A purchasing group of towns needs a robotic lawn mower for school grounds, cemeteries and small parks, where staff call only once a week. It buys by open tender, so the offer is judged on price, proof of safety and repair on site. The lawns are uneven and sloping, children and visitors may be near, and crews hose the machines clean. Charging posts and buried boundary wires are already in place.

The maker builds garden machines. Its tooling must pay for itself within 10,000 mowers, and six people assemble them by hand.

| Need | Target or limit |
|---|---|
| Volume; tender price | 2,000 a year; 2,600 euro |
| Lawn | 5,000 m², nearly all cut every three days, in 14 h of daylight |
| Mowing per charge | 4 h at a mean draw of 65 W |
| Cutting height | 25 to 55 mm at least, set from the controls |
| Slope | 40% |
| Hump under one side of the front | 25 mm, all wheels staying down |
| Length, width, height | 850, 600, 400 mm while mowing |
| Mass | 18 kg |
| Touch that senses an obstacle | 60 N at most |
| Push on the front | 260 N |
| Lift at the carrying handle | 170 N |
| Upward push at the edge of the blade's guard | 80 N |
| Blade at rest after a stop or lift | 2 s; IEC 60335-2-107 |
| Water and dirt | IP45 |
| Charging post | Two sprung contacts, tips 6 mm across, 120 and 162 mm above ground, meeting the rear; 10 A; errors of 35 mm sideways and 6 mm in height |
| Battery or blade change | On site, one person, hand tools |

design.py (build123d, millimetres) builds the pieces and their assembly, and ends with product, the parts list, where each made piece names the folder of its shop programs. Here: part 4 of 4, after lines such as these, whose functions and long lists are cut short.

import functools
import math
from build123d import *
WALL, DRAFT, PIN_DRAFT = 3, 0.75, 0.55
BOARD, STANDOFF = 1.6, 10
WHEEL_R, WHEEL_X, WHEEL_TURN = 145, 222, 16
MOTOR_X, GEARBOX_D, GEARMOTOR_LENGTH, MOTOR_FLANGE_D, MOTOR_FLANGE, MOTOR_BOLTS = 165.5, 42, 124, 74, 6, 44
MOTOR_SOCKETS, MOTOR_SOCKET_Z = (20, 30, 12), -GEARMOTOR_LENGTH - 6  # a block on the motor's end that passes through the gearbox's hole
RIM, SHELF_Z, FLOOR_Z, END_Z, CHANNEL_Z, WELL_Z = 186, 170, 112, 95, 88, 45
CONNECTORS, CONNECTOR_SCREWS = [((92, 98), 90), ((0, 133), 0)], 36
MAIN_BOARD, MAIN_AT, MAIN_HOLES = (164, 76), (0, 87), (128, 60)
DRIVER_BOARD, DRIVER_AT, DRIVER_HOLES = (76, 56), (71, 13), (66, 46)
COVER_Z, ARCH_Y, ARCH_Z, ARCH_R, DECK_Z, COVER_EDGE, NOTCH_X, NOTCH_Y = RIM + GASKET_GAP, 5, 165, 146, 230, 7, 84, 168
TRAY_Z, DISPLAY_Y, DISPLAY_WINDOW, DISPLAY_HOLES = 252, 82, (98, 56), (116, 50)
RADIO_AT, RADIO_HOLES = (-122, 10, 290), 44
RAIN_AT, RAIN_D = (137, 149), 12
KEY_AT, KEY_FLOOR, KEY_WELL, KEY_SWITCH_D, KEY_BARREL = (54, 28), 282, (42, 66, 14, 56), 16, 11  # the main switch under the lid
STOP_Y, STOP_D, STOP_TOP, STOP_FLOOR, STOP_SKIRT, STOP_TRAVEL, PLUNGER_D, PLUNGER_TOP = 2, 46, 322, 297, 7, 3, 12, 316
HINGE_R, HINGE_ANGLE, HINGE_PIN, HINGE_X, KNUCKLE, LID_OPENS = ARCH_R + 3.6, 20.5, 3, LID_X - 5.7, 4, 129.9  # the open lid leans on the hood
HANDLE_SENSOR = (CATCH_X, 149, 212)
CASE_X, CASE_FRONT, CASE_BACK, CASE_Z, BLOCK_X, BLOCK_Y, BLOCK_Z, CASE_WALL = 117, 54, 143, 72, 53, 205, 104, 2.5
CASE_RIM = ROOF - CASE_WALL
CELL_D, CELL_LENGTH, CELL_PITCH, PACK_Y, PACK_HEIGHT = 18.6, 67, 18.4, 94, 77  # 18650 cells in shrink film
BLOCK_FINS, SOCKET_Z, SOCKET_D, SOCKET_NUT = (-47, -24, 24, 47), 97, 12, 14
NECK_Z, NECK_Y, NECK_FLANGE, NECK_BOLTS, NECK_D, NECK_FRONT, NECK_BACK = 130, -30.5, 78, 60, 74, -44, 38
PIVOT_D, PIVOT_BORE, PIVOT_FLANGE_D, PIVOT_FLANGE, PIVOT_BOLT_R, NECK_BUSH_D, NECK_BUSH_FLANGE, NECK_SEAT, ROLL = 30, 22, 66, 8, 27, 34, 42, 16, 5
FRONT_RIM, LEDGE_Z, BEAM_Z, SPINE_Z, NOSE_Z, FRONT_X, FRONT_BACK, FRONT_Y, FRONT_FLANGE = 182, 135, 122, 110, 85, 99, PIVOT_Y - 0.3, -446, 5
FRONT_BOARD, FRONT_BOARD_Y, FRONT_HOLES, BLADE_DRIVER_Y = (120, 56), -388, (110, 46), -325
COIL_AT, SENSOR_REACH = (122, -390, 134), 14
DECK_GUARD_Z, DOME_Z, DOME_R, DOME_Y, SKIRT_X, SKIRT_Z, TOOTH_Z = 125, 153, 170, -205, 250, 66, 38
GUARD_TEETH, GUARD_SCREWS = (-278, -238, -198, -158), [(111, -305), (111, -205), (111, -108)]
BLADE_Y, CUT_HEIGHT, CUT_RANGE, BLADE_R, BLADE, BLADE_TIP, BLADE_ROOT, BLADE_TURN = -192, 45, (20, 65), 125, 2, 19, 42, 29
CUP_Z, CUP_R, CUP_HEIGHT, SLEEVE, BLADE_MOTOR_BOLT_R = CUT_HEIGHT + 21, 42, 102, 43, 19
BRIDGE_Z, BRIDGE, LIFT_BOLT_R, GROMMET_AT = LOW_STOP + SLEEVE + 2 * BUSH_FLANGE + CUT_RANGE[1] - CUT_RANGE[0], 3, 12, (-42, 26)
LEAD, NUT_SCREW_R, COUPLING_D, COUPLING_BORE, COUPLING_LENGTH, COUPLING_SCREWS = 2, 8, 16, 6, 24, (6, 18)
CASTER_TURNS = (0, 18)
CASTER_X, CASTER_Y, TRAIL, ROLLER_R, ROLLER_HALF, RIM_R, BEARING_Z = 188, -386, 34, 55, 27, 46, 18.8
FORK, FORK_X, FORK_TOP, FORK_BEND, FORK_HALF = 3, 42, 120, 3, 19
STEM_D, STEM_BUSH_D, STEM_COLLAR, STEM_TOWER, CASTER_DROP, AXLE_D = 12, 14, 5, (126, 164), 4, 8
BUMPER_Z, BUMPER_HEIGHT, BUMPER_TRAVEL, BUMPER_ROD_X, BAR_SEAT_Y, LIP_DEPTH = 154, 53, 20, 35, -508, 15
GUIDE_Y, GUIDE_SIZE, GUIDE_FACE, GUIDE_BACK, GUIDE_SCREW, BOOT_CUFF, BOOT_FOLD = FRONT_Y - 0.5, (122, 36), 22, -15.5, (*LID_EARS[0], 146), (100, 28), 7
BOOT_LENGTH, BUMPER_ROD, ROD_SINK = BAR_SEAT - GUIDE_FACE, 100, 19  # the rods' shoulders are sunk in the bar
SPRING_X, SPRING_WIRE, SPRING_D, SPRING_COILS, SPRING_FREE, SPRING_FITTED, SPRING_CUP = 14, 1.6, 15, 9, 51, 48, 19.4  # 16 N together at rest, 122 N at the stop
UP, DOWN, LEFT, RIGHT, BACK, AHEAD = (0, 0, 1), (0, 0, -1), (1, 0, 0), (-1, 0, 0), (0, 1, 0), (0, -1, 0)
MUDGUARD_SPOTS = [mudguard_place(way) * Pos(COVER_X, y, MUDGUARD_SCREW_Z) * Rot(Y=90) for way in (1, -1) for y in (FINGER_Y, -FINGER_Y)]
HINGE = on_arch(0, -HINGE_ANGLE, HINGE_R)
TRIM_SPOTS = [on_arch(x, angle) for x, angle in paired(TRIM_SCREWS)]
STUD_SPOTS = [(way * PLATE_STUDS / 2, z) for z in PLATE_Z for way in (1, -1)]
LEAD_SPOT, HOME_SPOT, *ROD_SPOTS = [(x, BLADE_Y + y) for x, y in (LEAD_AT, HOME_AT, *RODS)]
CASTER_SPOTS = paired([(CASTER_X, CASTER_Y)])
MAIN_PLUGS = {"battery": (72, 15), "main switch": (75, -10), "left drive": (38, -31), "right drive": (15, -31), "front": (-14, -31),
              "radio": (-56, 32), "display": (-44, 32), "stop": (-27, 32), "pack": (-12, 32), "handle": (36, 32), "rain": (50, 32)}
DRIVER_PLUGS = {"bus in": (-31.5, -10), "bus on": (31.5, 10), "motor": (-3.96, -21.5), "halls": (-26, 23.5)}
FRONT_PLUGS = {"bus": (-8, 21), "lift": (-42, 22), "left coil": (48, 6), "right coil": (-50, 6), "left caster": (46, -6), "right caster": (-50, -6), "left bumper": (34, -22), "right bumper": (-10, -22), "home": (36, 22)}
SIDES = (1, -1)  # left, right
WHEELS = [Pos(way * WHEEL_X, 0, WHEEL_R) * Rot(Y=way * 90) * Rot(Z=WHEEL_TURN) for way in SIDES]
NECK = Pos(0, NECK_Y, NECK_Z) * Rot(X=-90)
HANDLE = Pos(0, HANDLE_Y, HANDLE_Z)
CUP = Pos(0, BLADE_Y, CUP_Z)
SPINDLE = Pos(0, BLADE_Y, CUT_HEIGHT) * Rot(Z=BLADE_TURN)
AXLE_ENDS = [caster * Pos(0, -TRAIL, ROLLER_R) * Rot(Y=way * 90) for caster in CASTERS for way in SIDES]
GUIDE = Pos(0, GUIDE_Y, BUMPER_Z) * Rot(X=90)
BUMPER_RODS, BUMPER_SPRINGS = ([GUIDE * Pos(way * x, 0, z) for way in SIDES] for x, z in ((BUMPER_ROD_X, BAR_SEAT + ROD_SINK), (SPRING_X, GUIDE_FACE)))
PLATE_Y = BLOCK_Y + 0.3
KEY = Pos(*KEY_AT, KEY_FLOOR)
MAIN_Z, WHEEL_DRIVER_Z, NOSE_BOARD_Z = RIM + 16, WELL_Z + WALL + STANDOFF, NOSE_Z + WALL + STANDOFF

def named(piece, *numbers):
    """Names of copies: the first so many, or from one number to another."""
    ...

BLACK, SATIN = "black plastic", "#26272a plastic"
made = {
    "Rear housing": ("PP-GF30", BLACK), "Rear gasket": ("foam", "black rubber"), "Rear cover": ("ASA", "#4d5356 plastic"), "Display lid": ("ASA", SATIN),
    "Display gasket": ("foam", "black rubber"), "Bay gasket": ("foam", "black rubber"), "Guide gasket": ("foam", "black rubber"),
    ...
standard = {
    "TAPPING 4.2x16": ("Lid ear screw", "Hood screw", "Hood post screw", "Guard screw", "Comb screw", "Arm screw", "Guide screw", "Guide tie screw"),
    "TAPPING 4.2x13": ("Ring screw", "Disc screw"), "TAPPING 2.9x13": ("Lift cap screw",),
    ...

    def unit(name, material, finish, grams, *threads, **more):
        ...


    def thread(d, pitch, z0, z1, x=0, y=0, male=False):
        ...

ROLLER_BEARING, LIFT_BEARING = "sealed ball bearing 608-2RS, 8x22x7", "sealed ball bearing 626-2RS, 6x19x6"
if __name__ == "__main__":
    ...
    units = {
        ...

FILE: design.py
        "Roller bearing inner": unit(ROLLER_BEARING, "steel", "steel", 4),
        "Roller bearing outer": unit(ROLLER_BEARING, "steel", "steel", 8),
        "Lift bearing inner": unit(LIFT_BEARING, "steel", "steel", 2.5),
        "Lift bearing outer": unit(LIFT_BEARING, "steel", "steel", 5.5),
        "Breather": unit("membrane breather vent M8x1 IP68 with panel seal", "PA6", BLACK, 1, thread(8, 1, 0, -8, male=True)),
        "Breather nut": unit("panel nut M8x1", "PA6", BLACK, 1, thread(8, 1, 0, 3)),
        "Grommet": unit("rubber grommet for an 8 hole in 3 sheet", "rubber EPDM", "black rubber", 0.5),
        "Neck bush": unit("flanged polymer plain bearing 30x34x16", "acetal (POM)", "dark grey plastic", 6),
        "Stem bush": unit("flanged polymer plain bearing 12x14x12", "acetal (POM)", "dark grey plastic", 1),
        "Rod bush": unit("flanged polymer plain bearing 8x10x10", "acetal (POM)", "dark grey plastic", 0.6),
        "Pivot washer": unit("shim washer DIN 988 30x42x1", "stainless steel 304", "stainless steel", 5),  # picked from 0.5 to 1.5 thick to set the end play
        "Pivot circlip": unit("circlip DIN 471 30x1.5", "stainless spring steel 301", "stainless steel", 4, flexible=True),
        "Axle spacer": unit("spacer sleeve 8.2x12x13", "stainless steel 304", "stainless steel", 6),
        "Axle washer": unit("large washer 5.3x20x1.2", "stainless steel 304", "stainless steel", 3),
        "Bumper rod": unit("shoulder screw ISO 7379 8x100 M6", "stainless steel 304", "stainless steel", 47, thread(6, 1, -BUMPER_ROD, -BUMPER_ROD - 11, male=True)),
        "Bumper magnet": unit("ring magnet 14x8.1x3, poles on its faces", "steel", "chrome", 2),
        "Stem magnet": unit("ring magnet 20x6.4x4, poles on its faces", "steel", "chrome", 8),
    }

    def one(*pieces):
        return [f"{piece}-1" for piece in pieces]

    def of_side(k, **counts):
        """The copies on side k (0 is left) of pieces that each side has so many of."""
        return [copy for piece, count in counts.items() for copy in named(piece.replace("_", " "), k * count + 1, (k + 1) * count)]

    def put(copies, way=None, travel=0):
        copies = [copies] if isinstance(copies, str) else copies
        return {"put": copies, "from": list(way), "travel": travel} if way else {"put": copies}

    def put_by(copies, *moves):
        return {"put": [copies] if isinstance(copies, str) else copies, "path": [[round(c, 3) for c in move] for move in moves]}

    def outward(place):
        return tuple(round(c, 6) for c in Plane(place).z_dir)

    def against(way):
        return tuple(-c for c in way)

    def hinge(name, on, moves, at, axis, **more):
        return {"name": name, "type": "hinge", "on": on, "moves": moves, "at": list(at), "axis": list(axis), **more}

    def slide(name, on, moves, at, axis, ends):
        return {**hinge(name, on, moves, at, axis, range=ends), "type": "slide"}

    HANDS = [(0, "left", LEFT), (1, "right", RIGHT)]
    HEIGHTS = [height - CUT_HEIGHT for height in CUT_RANGE]

    bodies = {
        "rear": one("Rear housing"),
        "display lid": one("Display lid"),
        "stop button": one("Stop button", "Stop plunger"),
        "key": one("Main switch key"),
        "handle": [*one("Handle", "Handle magnet"), "Handle magnet-3", *named("Handle link", 2), *named("Link pin", 2)],
        **{f"{hand} wheel": of_side(k, Wheel_shaft=1, Wheel_disc=1, Wheel_drum=1, Tread=2, Wheel_ring=2, Ring_screw=16, Disc_screw=8, Wheel_washer=1, Wheel_screw=1, Wheel_cap=1, Cap_ring=1) for k, hand, out in HANDS},
        "front": [*one("Front chassis", "Front gasket", "Front lid", "Hood", "Left guard", "Right guard", "Front comb", "Front board", "Pivot", "Pivot seal", "Pivot washer", "Pivot circlip", "Bumper guide", "Guide gasket",
                       "Bumper boot", "Lift bridge", "Grommet", "Lift motor", "Lift bearing outer", "Lift cap", "Lift cap seal", "Wiper", "Wiper ring"), "Driver board-3", "Breather-2", "Breather nut-2",
                  *of_side(0, Pivot_bolt=4, Pivot_nut=4, Front_lid_screw=10, Lid_ear_screw=4, Arm_pin=2, Hood_screw=2, Hood_post_screw=2, Guard_screw=10, Comb_screw=2, Nose_board_screw=8, Wire_coil=2,
                           Hall_switch=5, Sensor_screw=7, Cable_clip=2, Clip_screw=2, Guide_screw=2, Guide_tie_screw=2, Bumper_spring=2, Stem_bush=4, Stem_seal=2, Guide_rod=2, Rod_screw=4,
                           Lift_motor_screw=2, Lift_cap_screw=2, Wiper_screw=4)],
        "bumper": [*one("Bumper bar"), *(copy for piece in ("Bumper arm", "Arm screw", "Bumper insert", "Bumper rod", "Bumper magnet") for copy in named(piece, 2))],
        **{f"{hand} fork": of_side(k, Caster_fork=1, Caster_stem=1, Fork_washer=1, Fork_screw=1, Stem_magnet=1, Stem_screw=1, Caster_axle=1, Roller_bearing_inner=2, Axle_spacer=2, Caster_scraper=2, Axle_washer=2,
                                   Axle_screw=2, Scraper_screw=2) for k, hand, out in HANDS},
        **{f"{hand} roller": of_side(k, Roller_tyre=1, Roller_half=2, Roller_bearing_outer=2) for k, hand, out in HANDS},
        "carriage": [*one("Motor cup", "Blade motor", "Home magnet", "Lead nut"), "Flange seal-4", *named("Blade motor screw", 4), *named("Rod bush", 2), *named("Lead nut screw", 2)],
        "blade": [*one("Blade motor shaft", "Blade hub", "Hub set screw", "Hub screw", "Blade"), *named("Blade screw", 4)],
        "lift screw": [*one("Lead screw", "Lead screw clip", "Lift coupling", "Lift motor shaft", "Lift bearing inner"), *named("Coupling set screw", 2)],
    }
    joints = [
        *(hinge(f"{hand} wheel", "rear", f"{hand} wheel", WHEELS[k].position, LEFT) for k, hand, out in HANDS),
        # In use it is uneven ground that rolls the front module and lets a caster drop
        hinge("body roll", "rear", "front", NECK.position, BACK, range=[-ROLL, ROLL], lifted=True, holds_by="load"),
        slide("cutting height", "front", "carriage", CUP.position, UP, HEIGHTS),
        hinge("lift screw", "front", "lift screw", (*LEAD_SPOT, SPINE_Z), UP),
        hinge("blade", "carriage", "blade", SPINDLE.position, UP),
        *({**hinge(f"{hand} caster", "front", f"{hand} fork", (*CASTER_SPOTS[k], FORK_TOP), UP, range={"slide": [-CASTER_DROP, 0]}, lifted=True, holds_by="load"), "type": "turn-slide"} for k, hand, out in HANDS),
        *(hinge(f"{hand} roller", f"{hand} fork", f"{hand} roller", AXLE_ENDS[2 * k].position, outward(AXLE_ENDS[2 * k])) for k, hand, out in HANDS),
        slide("bumper", "front", "bumper", GUIDE.position, BACK, [0, BUMPER_TRAVEL]),  # struck at one end, it turns about the far arm's pin instead
        hinge("display lid", "rear", "display lid", HINGE.position, LEFT, range=[0, LID_OPENS], holds_by="hand"),
        slide("stop button", "rear", "stop button", (0, STOP_Y, STOP_FLOOR), DOWN, [0, STOP_TRAVEL]),
        hinge("main switch", "rear", "key", KEY.position, UP, range=[0, 90], holds_by=one("Main switch", "Main switch key")),
        hinge("handle", "rear", "handle", HANDLE.position, RIGHT, range=[0, 90], holds_by="hand"),  # two magnets keep it folded
    ]
    pressed = [  # the brass inserts are knurled and melted in, and a wheel cap is held by the squeeze of its O-ring
        *((copy, "Rear housing-1") for copy in named("Battery insert", 4) + named("Handle pin", 2)), *((copy, "Rear cover-1") for copy in named("Lid pin", 2)),
        *((copy, "Handle-1") for copy in named("Link pin", 2)), *((copy, "Neck-1") for copy in named("Neck bush", 2)), *((copy, "Front chassis-1") for copy in named("Stem bush", 4) + named("Arm pin", 2)),
        *((copy, "Bumper bar-1") for copy in named("Bumper insert", 2)), *((copy, "Motor cup-1") for copy in named("Rod bush", 2)), one("Bumper boot", "Bumper guide"),
        *zip(named("Cap ring", 2), named("Wheel cap", 2)), *zip(named("Cap ring", 2), named("Wheel disc", 2)), *zip(named("Roller bearing outer", 4), named("Roller half", 4)),
        *((f"Roller half-{k + 1}", f"Roller tyre-{k // 2 + 1}") for k in range(4)),
    ]
    welded = [one("Battery lid", "Battery case"), *((f"Plate stud-{k + 1}", f"Charging plate-{k // 2 + 1}") for k in range(4))]
    glued = [one("Cell pad", "Cell pack"), one("Home magnet", "Motor cup"), one("Stop button", "Stop plunger"), *zip(named("Handle magnet", 3), one("Handle", "Rear cover", "Handle")),
             *zip(named("Bumper magnet", 2), named("Bumper rod", 2))]

    def wheel_steps(k, out):
        treads, rings, screws = of_side(k, Tread=2), of_side(k, Wheel_ring=2), of_side(k, Ring_screw=16)
        return [put(of_side(k, Wheel_drum=1)), put(of_side(k, Wheel_disc=1), against(out), 70), put(of_side(k, Disc_screw=8), out, 60),
                *(step for n, way in enumerate((out, against(out))) for step in (put(treads[n], way, 45), put(rings[n], way, 20), put(screws[8 * n:8 * n + 8], way, 25)))]

    def caster_steps(k, hand):
        ways = [outward(end) for end in AXLE_ENDS[2 * k:2 * k + 2]]
        each_end = lambda travel, *pieces: [put([f"{piece}-{2 * k + n + 1}" for piece in pieces], way, travel) for n, way in enumerate(ways)]
        roller = [put(of_side(k, Roller_tyre=1)), *each_end(35, "Roller half"), *each_end(15, "Roller bearing inner", "Roller bearing outer"), put(of_side(k, Caster_axle=1), ways[0], 75), *each_end(20, "Axle spacer")]
        return [put(of_side(k, Caster_fork=1)), put(of_side(k, Caster_stem=1), UP, 10), put(of_side(k, Fork_washer=1), DOWN, 20), put(of_side(k, Fork_screw=1), DOWN, 20),
                {"group": f"{hand} roller", "steps": roller}, put(f"@{hand} roller", DOWN, 90), *each_end(25, "Caster scraper"), *each_end(10, "Scraper screw"), *each_end(10, "Axle washer"), *each_end(20, "Axle screw")]

    bumper_steps = [
        put("Bumper bar-1"), put(named("Bumper insert", 2), BACK, 45), put(named("Bumper arm", 2), BACK, 30), put(named("Arm screw", 2), DOWN, 25),
        {"group": "bumper guide", "steps": [put("Bumper guide-1"), put("Guide gasket-1", BACK, 20), put("Bumper boot-1", AHEAD, 35), put(named("Bumper spring", 2), AHEAD, 45)]}, put("@bumper guide", BACK, 45),
        *(step for k, hand, out in HANDS for step in (
            {"group": f"{hand} rod", "steps": [put(of_side(k, Bumper_rod=1)), put(of_side(k, Bumper_magnet=1), AHEAD, 115)]}, put(f"@{hand} rod", BACK, 120))),
    ]
    carriage_steps = [
        put("Motor cup-1"), put("Rod bush-1", DOWN, 15), put("Rod bush-2", UP, 15), put("Home magnet-1", DOWN, 10),
        put("Flange seal-4", UP, 125), put(one("Blade motor", "Blade motor shaft"), UP, 145), put(named("Blade motor screw", 4), DOWN, 25),
    ]
    front_steps = [
        put("Front chassis-1"), {"group": "pivot", "steps": [put("Pivot-1"), put("Pivot seal-1", AHEAD, 10)]}, put("@pivot", BACK, 20), put(named("Pivot bolt", 4), BACK, 25),
        put_by(named("Pivot nut", 4), (0, -14, 0), (0, 0, 90)),
        put(named("Stem bush", 4)[::2], DOWN, 20), put(named("Stem seal", 2), UP, 50), put(named("Stem bush", 4)[1::2], UP, 30),
        put(["Front board-1", "Driver board-3"], UP, 100), put(named("Nose board screw", 8), UP, 100),
        put(named("Wire coil", 2) + named("Hall switch", 5) + named("Cable clip", 2), UP, 70), put(named("Sensor screw", 7) + named("Clip screw", 2), UP, 70),
        put(one("Lift bearing inner", "Lift bearing outer"), DOWN, 15), put(named("Guide rod", 2), UP, 80), put(named("Rod screw", 2), DOWN, 20),
        {"group": "carriage", "steps": carriage_steps}, put("@carriage", UP, 190), put(one("Lead screw", "Lead nut"), UP, 130), put(named("Lead nut screw", 2), UP, 50),
        put_by("Lead screw clip-1", (-8, 0, 0), (0, 0, -20)), put("Lift cap seal-1", DOWN, 15), put("Lift cap-1", DOWN, 15), put(named("Lift cap screw", 2), DOWN, 20),
        put("Lift coupling-1", UP, 20), put("Coupling set screw-1", LEFT, 10),
        {"group": "lift drive", "steps": [put("Lift bridge-1"), put("Grommet-1", UP, 10), put(one("Lift motor", "Lift motor shaft"), UP, 25), put(named("Lift motor screw", 2), DOWN, 25)]},
        put("@lift drive", UP, 25), put(named("Rod screw", 3, 4), UP, 20), put("Coupling set screw-2", LEFT, 10),
        put("Wiper-1", DOWN, 70), put("Wiper ring-1", DOWN, 70), put(named("Wiper screw", 4), DOWN, 70),
        *(step for k, hand, out in HANDS for step in ({"group": f"{hand} caster", "steps": caster_steps(k, hand)}, put(f"@{hand} caster", DOWN, 90))),
        put(named("Stem magnet", 2), UP, 20), put(named("Stem screw", 2), UP, 30),
        {"group": "bumper", "steps": bumper_steps}, put("@bumper", AHEAD, 50), put_by(named("Guide tie screw", 2), (0, 20, 0), (0, 0, 45)), put(named("Guide screw", 2), DOWN, 25), put(named("Arm pin", 2), UP, 30),
        put("Front gasket-1", UP, 130), {"group": "front lid", "steps": [put("Front lid-1"), put("Breather-2", UP, 15), put("Breather nut-2", DOWN, 35)]},
        put("@front lid", UP, 160), put(named("Front lid screw", 10), DOWN, 160), put(named("Lid ear screw", 4), UP, 25),
        *(put_by(f"{hand.title()} guard-1", (0, 0, -42), Vector(out) * 180) for k, hand, out in HANDS), put(named("Guard screw", 10), DOWN, 160), put("Front comb-1", DOWN, 140), put(named("Comb screw", 2), DOWN, 140),
        put("Hood-1", UP, 190), put(named("Hood screw", 2), UP, 30), put(named("Hood post screw", 2), DOWN, 150),
    ]
    cover_steps = [
        put("Rear cover-1"), {"group": "display", "steps": [put("Display-1"), put("Display gasket-1", UP, 10)]}, put("@display", DOWN, 120), put("Radio module-1", DOWN, 120),
        put(named("Display screw", 4) + named("Radio screw", 2), DOWN, 110),
        put(one("Stop switch", "Stop plunger"), UP, 55), put("Stop switch nut-1", DOWN, 110), put("Stop button-1", UP, 15), put("Rain sensor-1", UP, 20), put("Rain sensor nut-1", DOWN, 50),
        put(one("Main switch", "Main switch key"), UP, 65), put("Main switch nut-1", DOWN, 100), put("Handle magnet-2", AHEAD, 10), put("Trim-1", UP, 20),
        *(step for n, spot in enumerate(TRIM_SPOTS, 1) for step in (put(f"Trim screw-{n}", outward(spot), 15), put(f"Trim nut-{n}", against(outward(spot)), 8))),
        put("Display lid-1", UP, 30), *(put(of_side(k, Lid_pin=1), out, 12) for k, hand, out in HANDS),
        *(step for k, hand, out in HANDS for way in [outward(MUDGUARD_SPOTS[2 * k])]
          for step in (put(of_side(k, Mudguard=1), way, 10), put(of_side(k, Mudguard_screw=2), way, 20), put_by(of_side(k, Mudguard_nut=2), Vector(way) * -9, (0, 0, -100)))),
    ]
    battery_steps = [
        put("Battery case-1"), put_by("Service socket nut-1", (0, -1.5, 0), (0, 0, 100)), put("Service socket-1", BACK, 20),
        *(step for k in (0, 1) for step in ({"group": f"contact {k + 1}", "steps": [put(of_side(k, Charging_plate=1)), put(of_side(k, Plate_stud=2), AHEAD, 15)]}, put(f"@contact {k + 1}", BACK, 15))),
        put(named("Plate nut", 4), AHEAD, 12), put("Cell pack-1", UP, 110), put("Cell pad-1", UP, 35),
        {"group": "battery lid", "steps": [put("Battery lid-1"), put(named("Battery plug", 2), DOWN, 35), put(named("Plug screw", 4), DOWN, 25)]}, put("@battery lid", UP, 30), put(named("Bay gasket", 2), UP, 20),
    ]
    handle_steps = [put("Handle-1"), put(["Handle magnet-1", "Handle magnet-3"], DOWN, 35), put(named("Handle link", 2), DOWN, 40), *(put(of_side(k, Link_pin=1), out, 15) for k, hand, out in HANDS)]
    order = [
        put("Rear housing-1"), put("Breather-1", DOWN, 15), put("Breather nut-1", UP, 25), put(named("Battery insert", 4), DOWN, 100), put(named("Driver board", 2), UP, 140), put(named("Driver screw", 4), UP, 140),
        {"group": "neck", "steps": [put("Neck-1"), put("Neck seal-1", AHEAD, 30), put("Neck bush-1", AHEAD, 30), put("Neck bush-2", BACK, 20), put("Flange seal-3", BACK, 45)]}, put("@neck", AHEAD, 80),
        put(named("Neck bolt", 4), AHEAD, 45), put(named("Neck nut", 4), BACK, 14),
        {"group": "front module", "steps": front_steps}, put("@front module", AHEAD, 110),
        put_by("Pivot washer-1", (0, 12, 0), (0, 0, 90)), put_by("Pivot circlip-1", (0, 12, 0), (0, 0, 90)),
        *(step for k, hand, out in HANDS for step in (
            {"group": f"{hand} gearmotor", "steps": [put(of_side(k, Wheel_gearmotor=1, Wheel_shaft=1)), put(of_side(k, Flange_seal=1), against(out), 140)]}, put(f"@{hand} gearmotor", out, 145),
            put(of_side(k, Gearmotor_bolt=4), out, 25),
            *(put_by(of_side(k, Gearmotor_nut=4)[n:n + 2], Vector(out) * -16, (0, y, 0), (0, 0, 90)) for n, y in ((0, -6), (2, 6))))),
        put(named("Bay socket", 2), UP, 20), put(named("Socket screw", 4), UP, 20), put("Main board-1", UP, 20), put(named("Main board screw", 4), UP, 20), put("Hall switch-6", UP, 10), put("Sensor screw-8", UP, 15),
        {"group": "handle", "steps": handle_steps}, put("@handle", UP, 35), *(put(of_side(k, Handle_pin=1), against(out), 37) for k, hand, out in HANDS),
        put("Rear gasket-1", UP, 90), {"group": "cover", "steps": cover_steps}, put("@cover", UP, 170), put(named("Cover screw", 8), DOWN, 160),
        *(step for k, hand, out in HANDS for step in (
            {"group": f"{hand} wheel", "steps": wheel_steps(k, out)}, put(f"@{hand} wheel", out, 100),
            put(of_side(k, Wheel_washer=1), out, 35), put(of_side(k, Wheel_screw=1), out, 50),
            {"group": f"{hand} cap", "steps": [put(of_side(k, Wheel_cap=1)), put(of_side(k, Cap_ring=1), against(out), 10)]}, put(f"@{hand} cap", out, 30))),
        put("Blade hub-1", DOWN, 25), put("Hub set screw-1", outward(SPINDLE * Rot(Y=90)), 25), put("Hub screw-1", DOWN, 25), put("Blade-1", DOWN, 15), put(named("Blade screw", 4), DOWN, 20),
        {"group": "battery", "steps": battery_steps}, put("@battery", DOWN, 150), put(named("Battery screw", 4), DOWN, 130),
    ]

    def cable(d, finish, start, *way):
        """A cable through points, from a start to an end that each give a direction; a name among them changes the body."""
        (body, first, leaving), (last, arriving), bodies_of, points = start, way[-1], [], []
        for point in (first, *way[:-1], last):
            if isinstance(point, str):
                body = point
            else:
                bodies_of.append(body)
                points.append(Vector(point))
        headings = [Vector(leaving), *((b - a).normalized() + (c - b).normalized() for a, b, c in zip(points, points[1:], points[2:])), Vector(arriving)]
        return {"d": d, "finish": finish, "through": [[on, *([round(c, 2) for c in v] for v in (at, heading.normalized()))] for on, at, heading in zip(bodies_of, points, headings)]}

    def plug_on(board, plugs, name, x=0, y=0):
        """The top of a plug, at a distance from its first pin."""
        return (board[0] + plugs[name][0] + x, board[1] + plugs[name][1] + y, board[2] + BOARD + 6)

    main = functools.partial(plug_on, (*MAIN_AT, MAIN_Z), MAIN_PLUGS)
    nose = functools.partial(plug_on, (0, FRONT_BOARD_Y, NOSE_BOARD_Z), FRONT_PLUGS)
    blade_driver = functools.partial(plug_on, (0, BLADE_DRIVER_Y, NOSE_BOARD_Z), DRIVER_PLUGS)
    wheel_driver = lambda way, *plug: plug_on((way * DRIVER_AT[0], DRIVER_AT[1], WHEEL_DRIVER_Z), DRIVER_PLUGS, *plug)
    POWER, RED, SIGNAL = "black rubber", "red plastic", "grey plastic"
    (POWER_X, POWER_Y), (DATA_X, DATA_Y) = (at for at, turn in CONNECTORS)
    BMS_Z, BMS_Y, PLUG_Z, SOCKET_TOP = CASE_Z + CASE_WALL + CELL_LENGTH + 5, PACK_Y + 22, CASE_RIM - 16, RIM + 16

    # Rails
    #   25.9 V, 20 A fuse: cell pack, through its BMS and the first battery plug to the main board's master relay; charged at 10 A through the plates, or 5 A through the service socket
    #   Logic, 25.9 V, 3 A fuse, through the main switch: the relays' coils, and 5 V 1 A and 3.3 V on every board. It runs in the drive cables with CAN, and stays on through a stop
    #   Wheels, 25.9 V, master and wheel relays in series: driver boards 1 and 2, each for one gearmotor (1.6 A, 4 A peak); through the pivot to the front board for the lift motor (0.2 A)
    #   Cutter, 25.9 V, master and cutter relays in series: through the pivot to driver board 3 for the blade motor (5 A, 10 A peak). The relays bear 16 A, and the controller holds the sum under that
    #   5 V and 3.3 V: each motor's Hall sensors and thermistor on its driver; display, radio module, rain sensor, tilt sensor and the handle's Hall switch on the main board;
    #     wire coils, the lift's encoder and five Hall switches on the front board
    #   One contact of the stop button feeds the master relay's coil, the other the wheel and cutter relays'; a latch keeps them off until a new start, also after key-on or a reset of the controller.
    #   Each wheel driver holds its gearmotor's brake open from the wheels' rail, through two wires in the Hall sensors' cable, so the brake closes when the rail drops.
    #   A dropped relay lays 1 ohm across its rail, and each driver shorts its motor's windings once the rail has sunk: that stops the blade in under 2 s without supply or controller.
    # The gearmotors' leads are plugged into their drivers before the motors go in. The cover's leads have loops that let it be held 100 above the housing.
    cables = [
        *(cable(3.5, finish, ("rear", (58, POWER_Y + y, BMS_Z), LEFT), ((POWER_X, POWER_Y + y, PLUG_Z), UP)) for finish, y in ((RED, -4), (POWER, 4))),
        cable(3, SIGNAL, ("rear", (DATA_X, BMS_Y, BMS_Z), BACK), ((DATA_X, DATA_Y, PLUG_Z), UP)),
        *(cable(3, finish, ("rear", (x, PLATE_Y - 10, z), AHEAD), ((x, BMS_Y, BMS_Z), AHEAD)) for finish, (x, z) in zip((RED, POWER), STUD_SPOTS[::3])),
        cable(4, POWER, ("rear", (0, PLATE_Y - 16, SOCKET_Z), AHEAD), (6, 152, 122), ((14, BMS_Y, BMS_Z), AHEAD)),
        *(cable(3.5, finish, ("rear", (POWER_X + 4, POWER_Y + y, SOCKET_TOP), UP), (POWER_X + 3, POWER_Y + y, 213), (84, 99 + 0.8 * y, 221.5), (main("battery", 0, pin), DOWN)) for finish, y, pin in ((RED, -4, -5), (POWER, 4, 0))),

        cable(2.5, SIGNAL, ("rear", (DATA_X + 8, DATA_Y, SOCKET_TOP), UP), (1, 127, 221), (main("pack", 4), DOWN)),
        cable(3, SIGNAL, ("rear", main("display", 5), UP), (-54, 113, 224), (-92, 100, 224), (-112, 72, 222), (-86, 52, 220), (-50, 68, 218), ((-33, DISPLAY_Y - 4, TRAY_Z - WALL - 17), UP)),
        cable(3, SIGNAL, ("rear", main("radio", 3), UP), (-67, 119, 223), (-112, 110, 214), (-140, 70, 212), (-136, 22, 226), (-124, 10, 256), ((*RADIO_AT[:2], RADIO_AT[2] - 7), UP)),
        cable(3, SIGNAL, ("rear", main("stop", 4), UP), (-22, 104, 223), (-24, 58, 225), (-56, 34, 242), (-60, -12, 246), (-28, -34, 238), (-3, -14, 240), ((0, STOP_Y, STOP_FLOOR - 34), UP)),
        cable(3.5, POWER, ("rear", main("main switch", 0, -2), UP), (92, 68, 226), (128, 44, 230), (128, 0, 228), (88, -12, 224), (60, 14, 230), ((*KEY_AT, KEY_FLOOR - 30), UP)),
        cable(2.5, SIGNAL, ("rear", main("rain", 1), UP), (64, 118, 223), (104, 112, 221), (128, 84, 210), (112, 70, 198), (106, 104, 195), (122, 138, 196), ((*RAIN_AT, DECK_Z - 14), UP)),
        cable(2.5, SIGNAL, ("rear", main("handle", 2), UP), (34, 130, 221), (26, 145, 216), ((HANDLE_SENSOR[0] - 4, HANDLE_SENSOR[1] + 9, HANDLE_SENSOR[2] + 4), LEFT)),
        cable(6, POWER, ("rear", main("left drive", 8), UP), (60, 45, 229), (88, 33, 200), (102, 33, 130), (wheel_driver(1, "bus on", 0, -10), DOWN)),
        cable(6, POWER, ("rear", main("right drive", 8), UP), (15, 42, 235), (-20, 27, 243), (-68, 28, 220), (-96, 33, 178), (-102, 33, 130), (wheel_driver(-1, "bus in", 0, 10), DOWN)),
        *(cable(d, finish, ("rear", wheel_driver(way, name, pin), UP), *((way * x, y, z) for x, y, z in route), ((way * (MOTOR_X + MOTOR_SOCKET_Z), socket_y * way, WHEEL_R + MOTOR_SOCKETS[0] / 2 - 2), DOWN))
          for way in SIDES for d, finish, name, pin, socket_y, route in ((5, POWER, "motor", 4, 7, [(74, 20, 104), (78, 30, 145), (73, 24, 176), (52, 7 * way + 5, 186)]),
                                                                         (3, SIGNAL, "halls", 5, -7, [(58, 35, 110), (56, 30, 150), (57, 20, 168), (46, 3 - 7 * way, 173)]))),
        cable(7, POWER, ("rear", main("front", 10), UP), (-7, 34, 231), (-9, 13, 207), (-5, 26, 183), (-1, 40, 160), (0, 35, 138), (0, 14, NECK_Z), (0, -10, NECK_Z), "front", (0, -60, NECK_Z), (0, -88, NECK_Z), (-14, -120, 130),
              (-39, -150, 135), (-48, -178, 137), (-48.5, -206, 137), (-47, -245, 134), (-45, -275, 131.4), (-45, -291, 131.4), (-36, -314, 130), (blade_driver("bus in", 0, 10), DOWN)),
        cable(5, POWER, ("front", blade_driver("bus on", 0, -10), UP), (18, -348, 132), (nose("bus", 10), DOWN)),
        *(cable(d, finish, ("front", blade_driver(name, 4), UP), (x, y, z), (x, -282, 155.4), (x, -267, 155.4), (x, -252, 182), "carriage", (x, -231, 212), (x, -208, 186),
                ((x, BLADE_Y - 12, CUP_Z + WALL + 78), DOWN)) for d, finish, name, x, y, z in ((5, POWER, "motor", 1.55, -324, 146), (3, SIGNAL, "halls", -2.55, -297, 142))),
        cable(4, SIGNAL, ("front", nose("lift", 4), UP), (-48, -338, 148), (-46, -264, 175), (-43, -238, 201), (-42, -212, 213), (-42, -182, 213), (-42, -170, 218), (-42, -166, 229), (-42, -166, 245), (-43, -168, 268),
              ((LEAD_SPOT[0] + 14, LEAD_SPOT[1], BRIDGE_Z + 48), RIGHT)),
        *(cable(3, POWER, ("front", nose(f"{hand} coil", 1), UP), (way * 64, -383, 138), (way * 100, -388, 148), ((way * (COIL_AT[0] + 5), COIL_AT[1], COIL_AT[2] + 13), out)) for (k, hand, out), way in zip(HANDS, SIDES)),
        *(cable(2.5, SIGNAL, ("front", nose(f"{hand} caster", 2), UP), (way * 66, -398, 150), (way * 130, -403, 172), ((way * (CASTER_X - 18), CASTER_Y - 4, 171), (way, 1, 0))) for (k, hand, out), way in zip(HANDS, SIDES)),
        *(cable(2.5, SIGNAL, ("front", nose(f"{hand} bumper", 2), UP), (way * 46, -398, 138), ((way * 51, -421.5, 155), AHEAD)) for (k, hand, out), way in zip(HANDS, SIDES)),
        cable(2.5, SIGNAL, ("front", nose("home", 2), UP), (46, -338, 140), (52, -268, 131), (64, -230, 133), ((HOME_SPOT[0] + 4, HOME_SPOT[1] - 2, 137), (-1, 2, 0))),
    ]

    product = {
        "name": "Robotic lawn mower",
        "yearly": 2000,
        "pieces": {
            **{name: {"folder": name.lower().replace(" ", "_"), "material": material, "finish": finish} for name, (material, finish) in made.items()},
            **{name: {"bought": size, "finish": "brass" if size.startswith("INSERT") else "black rubber" if size.startswith("ORING") else "stainless steel"} for size, names in standard.items() for name in names},
            **units,
        },
        "bodies": bodies,
        "joins": [[a, b, how] for how, pairs in (("press", pressed), ("weld", welded), ("glue", glued)) for a, b in pairs],
        "joints": joints,
        "stops": [
            *({"joint": "body roll", "at": way * ROLL, "between": one("Pivot bolt", "Neck")} for way in SIDES),
            {"joint": "cutting height", "at": HEIGHTS[0], "between": one("Rod bush", "Front chassis")}, {"joint": "cutting height", "at": HEIGHTS[1], "between": ["Rod bush-2", "Lift bridge-1"]},
            {"joint": "bumper", "at": 0, "between": one("Bumper arm", "Arm pin")}, {"joint": "bumper", "at": BUMPER_TRAVEL, "between": one("Bumper bar", "Bumper guide")},
            {"joint": "stop button", "at": STOP_TRAVEL, "between": one("Stop plunger", "Stop switch")},
            *({"joint": "main switch", "at": at, "between": one("Main switch key", "Main switch")} for at in (0, 90)),
            {"joint": "display lid", "at": LID_OPENS, "between": one("Display lid", "Hood")}, {"joint": "handle", "at": 90, "between": one("Handle link", "Rear housing")},
        ],
        "couples": [{"follows": "lift screw", "drive": "cutting height", "ratio": -360 / LEAD, "between": one("Lead screw", "Lead nut"), "unit": True}],
        "drives": [
            *({"joint": f"{hand} wheel", "by": of_side(k, Wheel_gearmotor=1, Wheel_shaft=1), "rated": 6, "peak": 15, "speed": 230} for k, hand, out in HANDS),
            {"joint": "blade", "by": one("Blade motor", "Blade motor shaft"), "rated": 0.45, "peak": 0.9, "speed": 15000},
            {"joint": "cutting height", "by": one("Lift motor", "Lift motor shaft"), "rated": 100, "peak": 250, "speed": 2},
        ],
        "tools": [{"on": "Blade-1", "at": list(SPINDLE.position), "payload_kg": 0}],
        # The rubber bellows is seated at both ends and pushes back a little as it folds
        "springs": [{"copy": copy, "from": ["front", list(place.position)], "to": ["bumper", list((place * Pos(Z=length)).position)]}
                    for copy, place, length in zip(named("Bumper spring", 2) + one("Bumper boot"), [*BUMPER_SPRINGS, GUIDE * Pos(Z=GUIDE_FACE)], (SPRING_FITTED, SPRING_FITTED, BOOT_LENGTH))],
        "bends": [one("Wiper", "Motor cup")],
        "rolls": {"along": list(AHEAD), "wheels": [*([f"{hand} wheel", *of_side(k, Tread=2)] for k, hand, out in HANDS), *([f"{hand} roller", *of_side(k, Roller_tyre=1)] for k, hand, out in HANDS)]},
        "cables": cables,
        "order": order,
        "show": [
            {"move": {"roll": -150, "right caster.turn": -CASTER_TURNS[1]}, "seconds": 0.8},
            {"move": {"left caster.turn": 180, "right caster.turn": -180 - CASTER_TURNS[1], "cutting height": HEIGHTS[0], "blade": -720}, "seconds": 1.2},
            {"move": {"roll": 500, "blade": -4320}, "seconds": 2, "steady": True},
            {"move": {"bumper": BUMPER_TRAVEL, "body roll": 3, "blade": -4680}, "seconds": 0.4},
            {"move": {"bumper": 0, "body roll": 0, "roll": 400, "left caster.turn": 0, "right caster.turn": -CASTER_TURNS[1], "cutting height": HEIGHTS[1], "blade": -5400}, "seconds": 1.2},
            {"move": {"stop button": STOP_TRAVEL}, "seconds": 0.3},
            {"move": {"stop button": 0, "display lid": LID_OPENS}, "seconds": 0.8},
            {"move": {"main switch": 90}, "seconds": 0.3},
        ],
        "spec": {
            "grams": 15800, "volts": 25.9, "watts": 65, "ip": 45, "run_hours": 4,
            "loads": [{"on": "Handle-1", "newtons": 170, "way": list(UP)}, {"on": "Bumper bar-1", "newtons": 260, "way": list(BACK)},
                      {"on": "Left guard-1", "newtons": 80, "way": list(UP), "at": [SKIRT_X, GUARD_TEETH[2], TOOTH_Z]}],
        },
    }
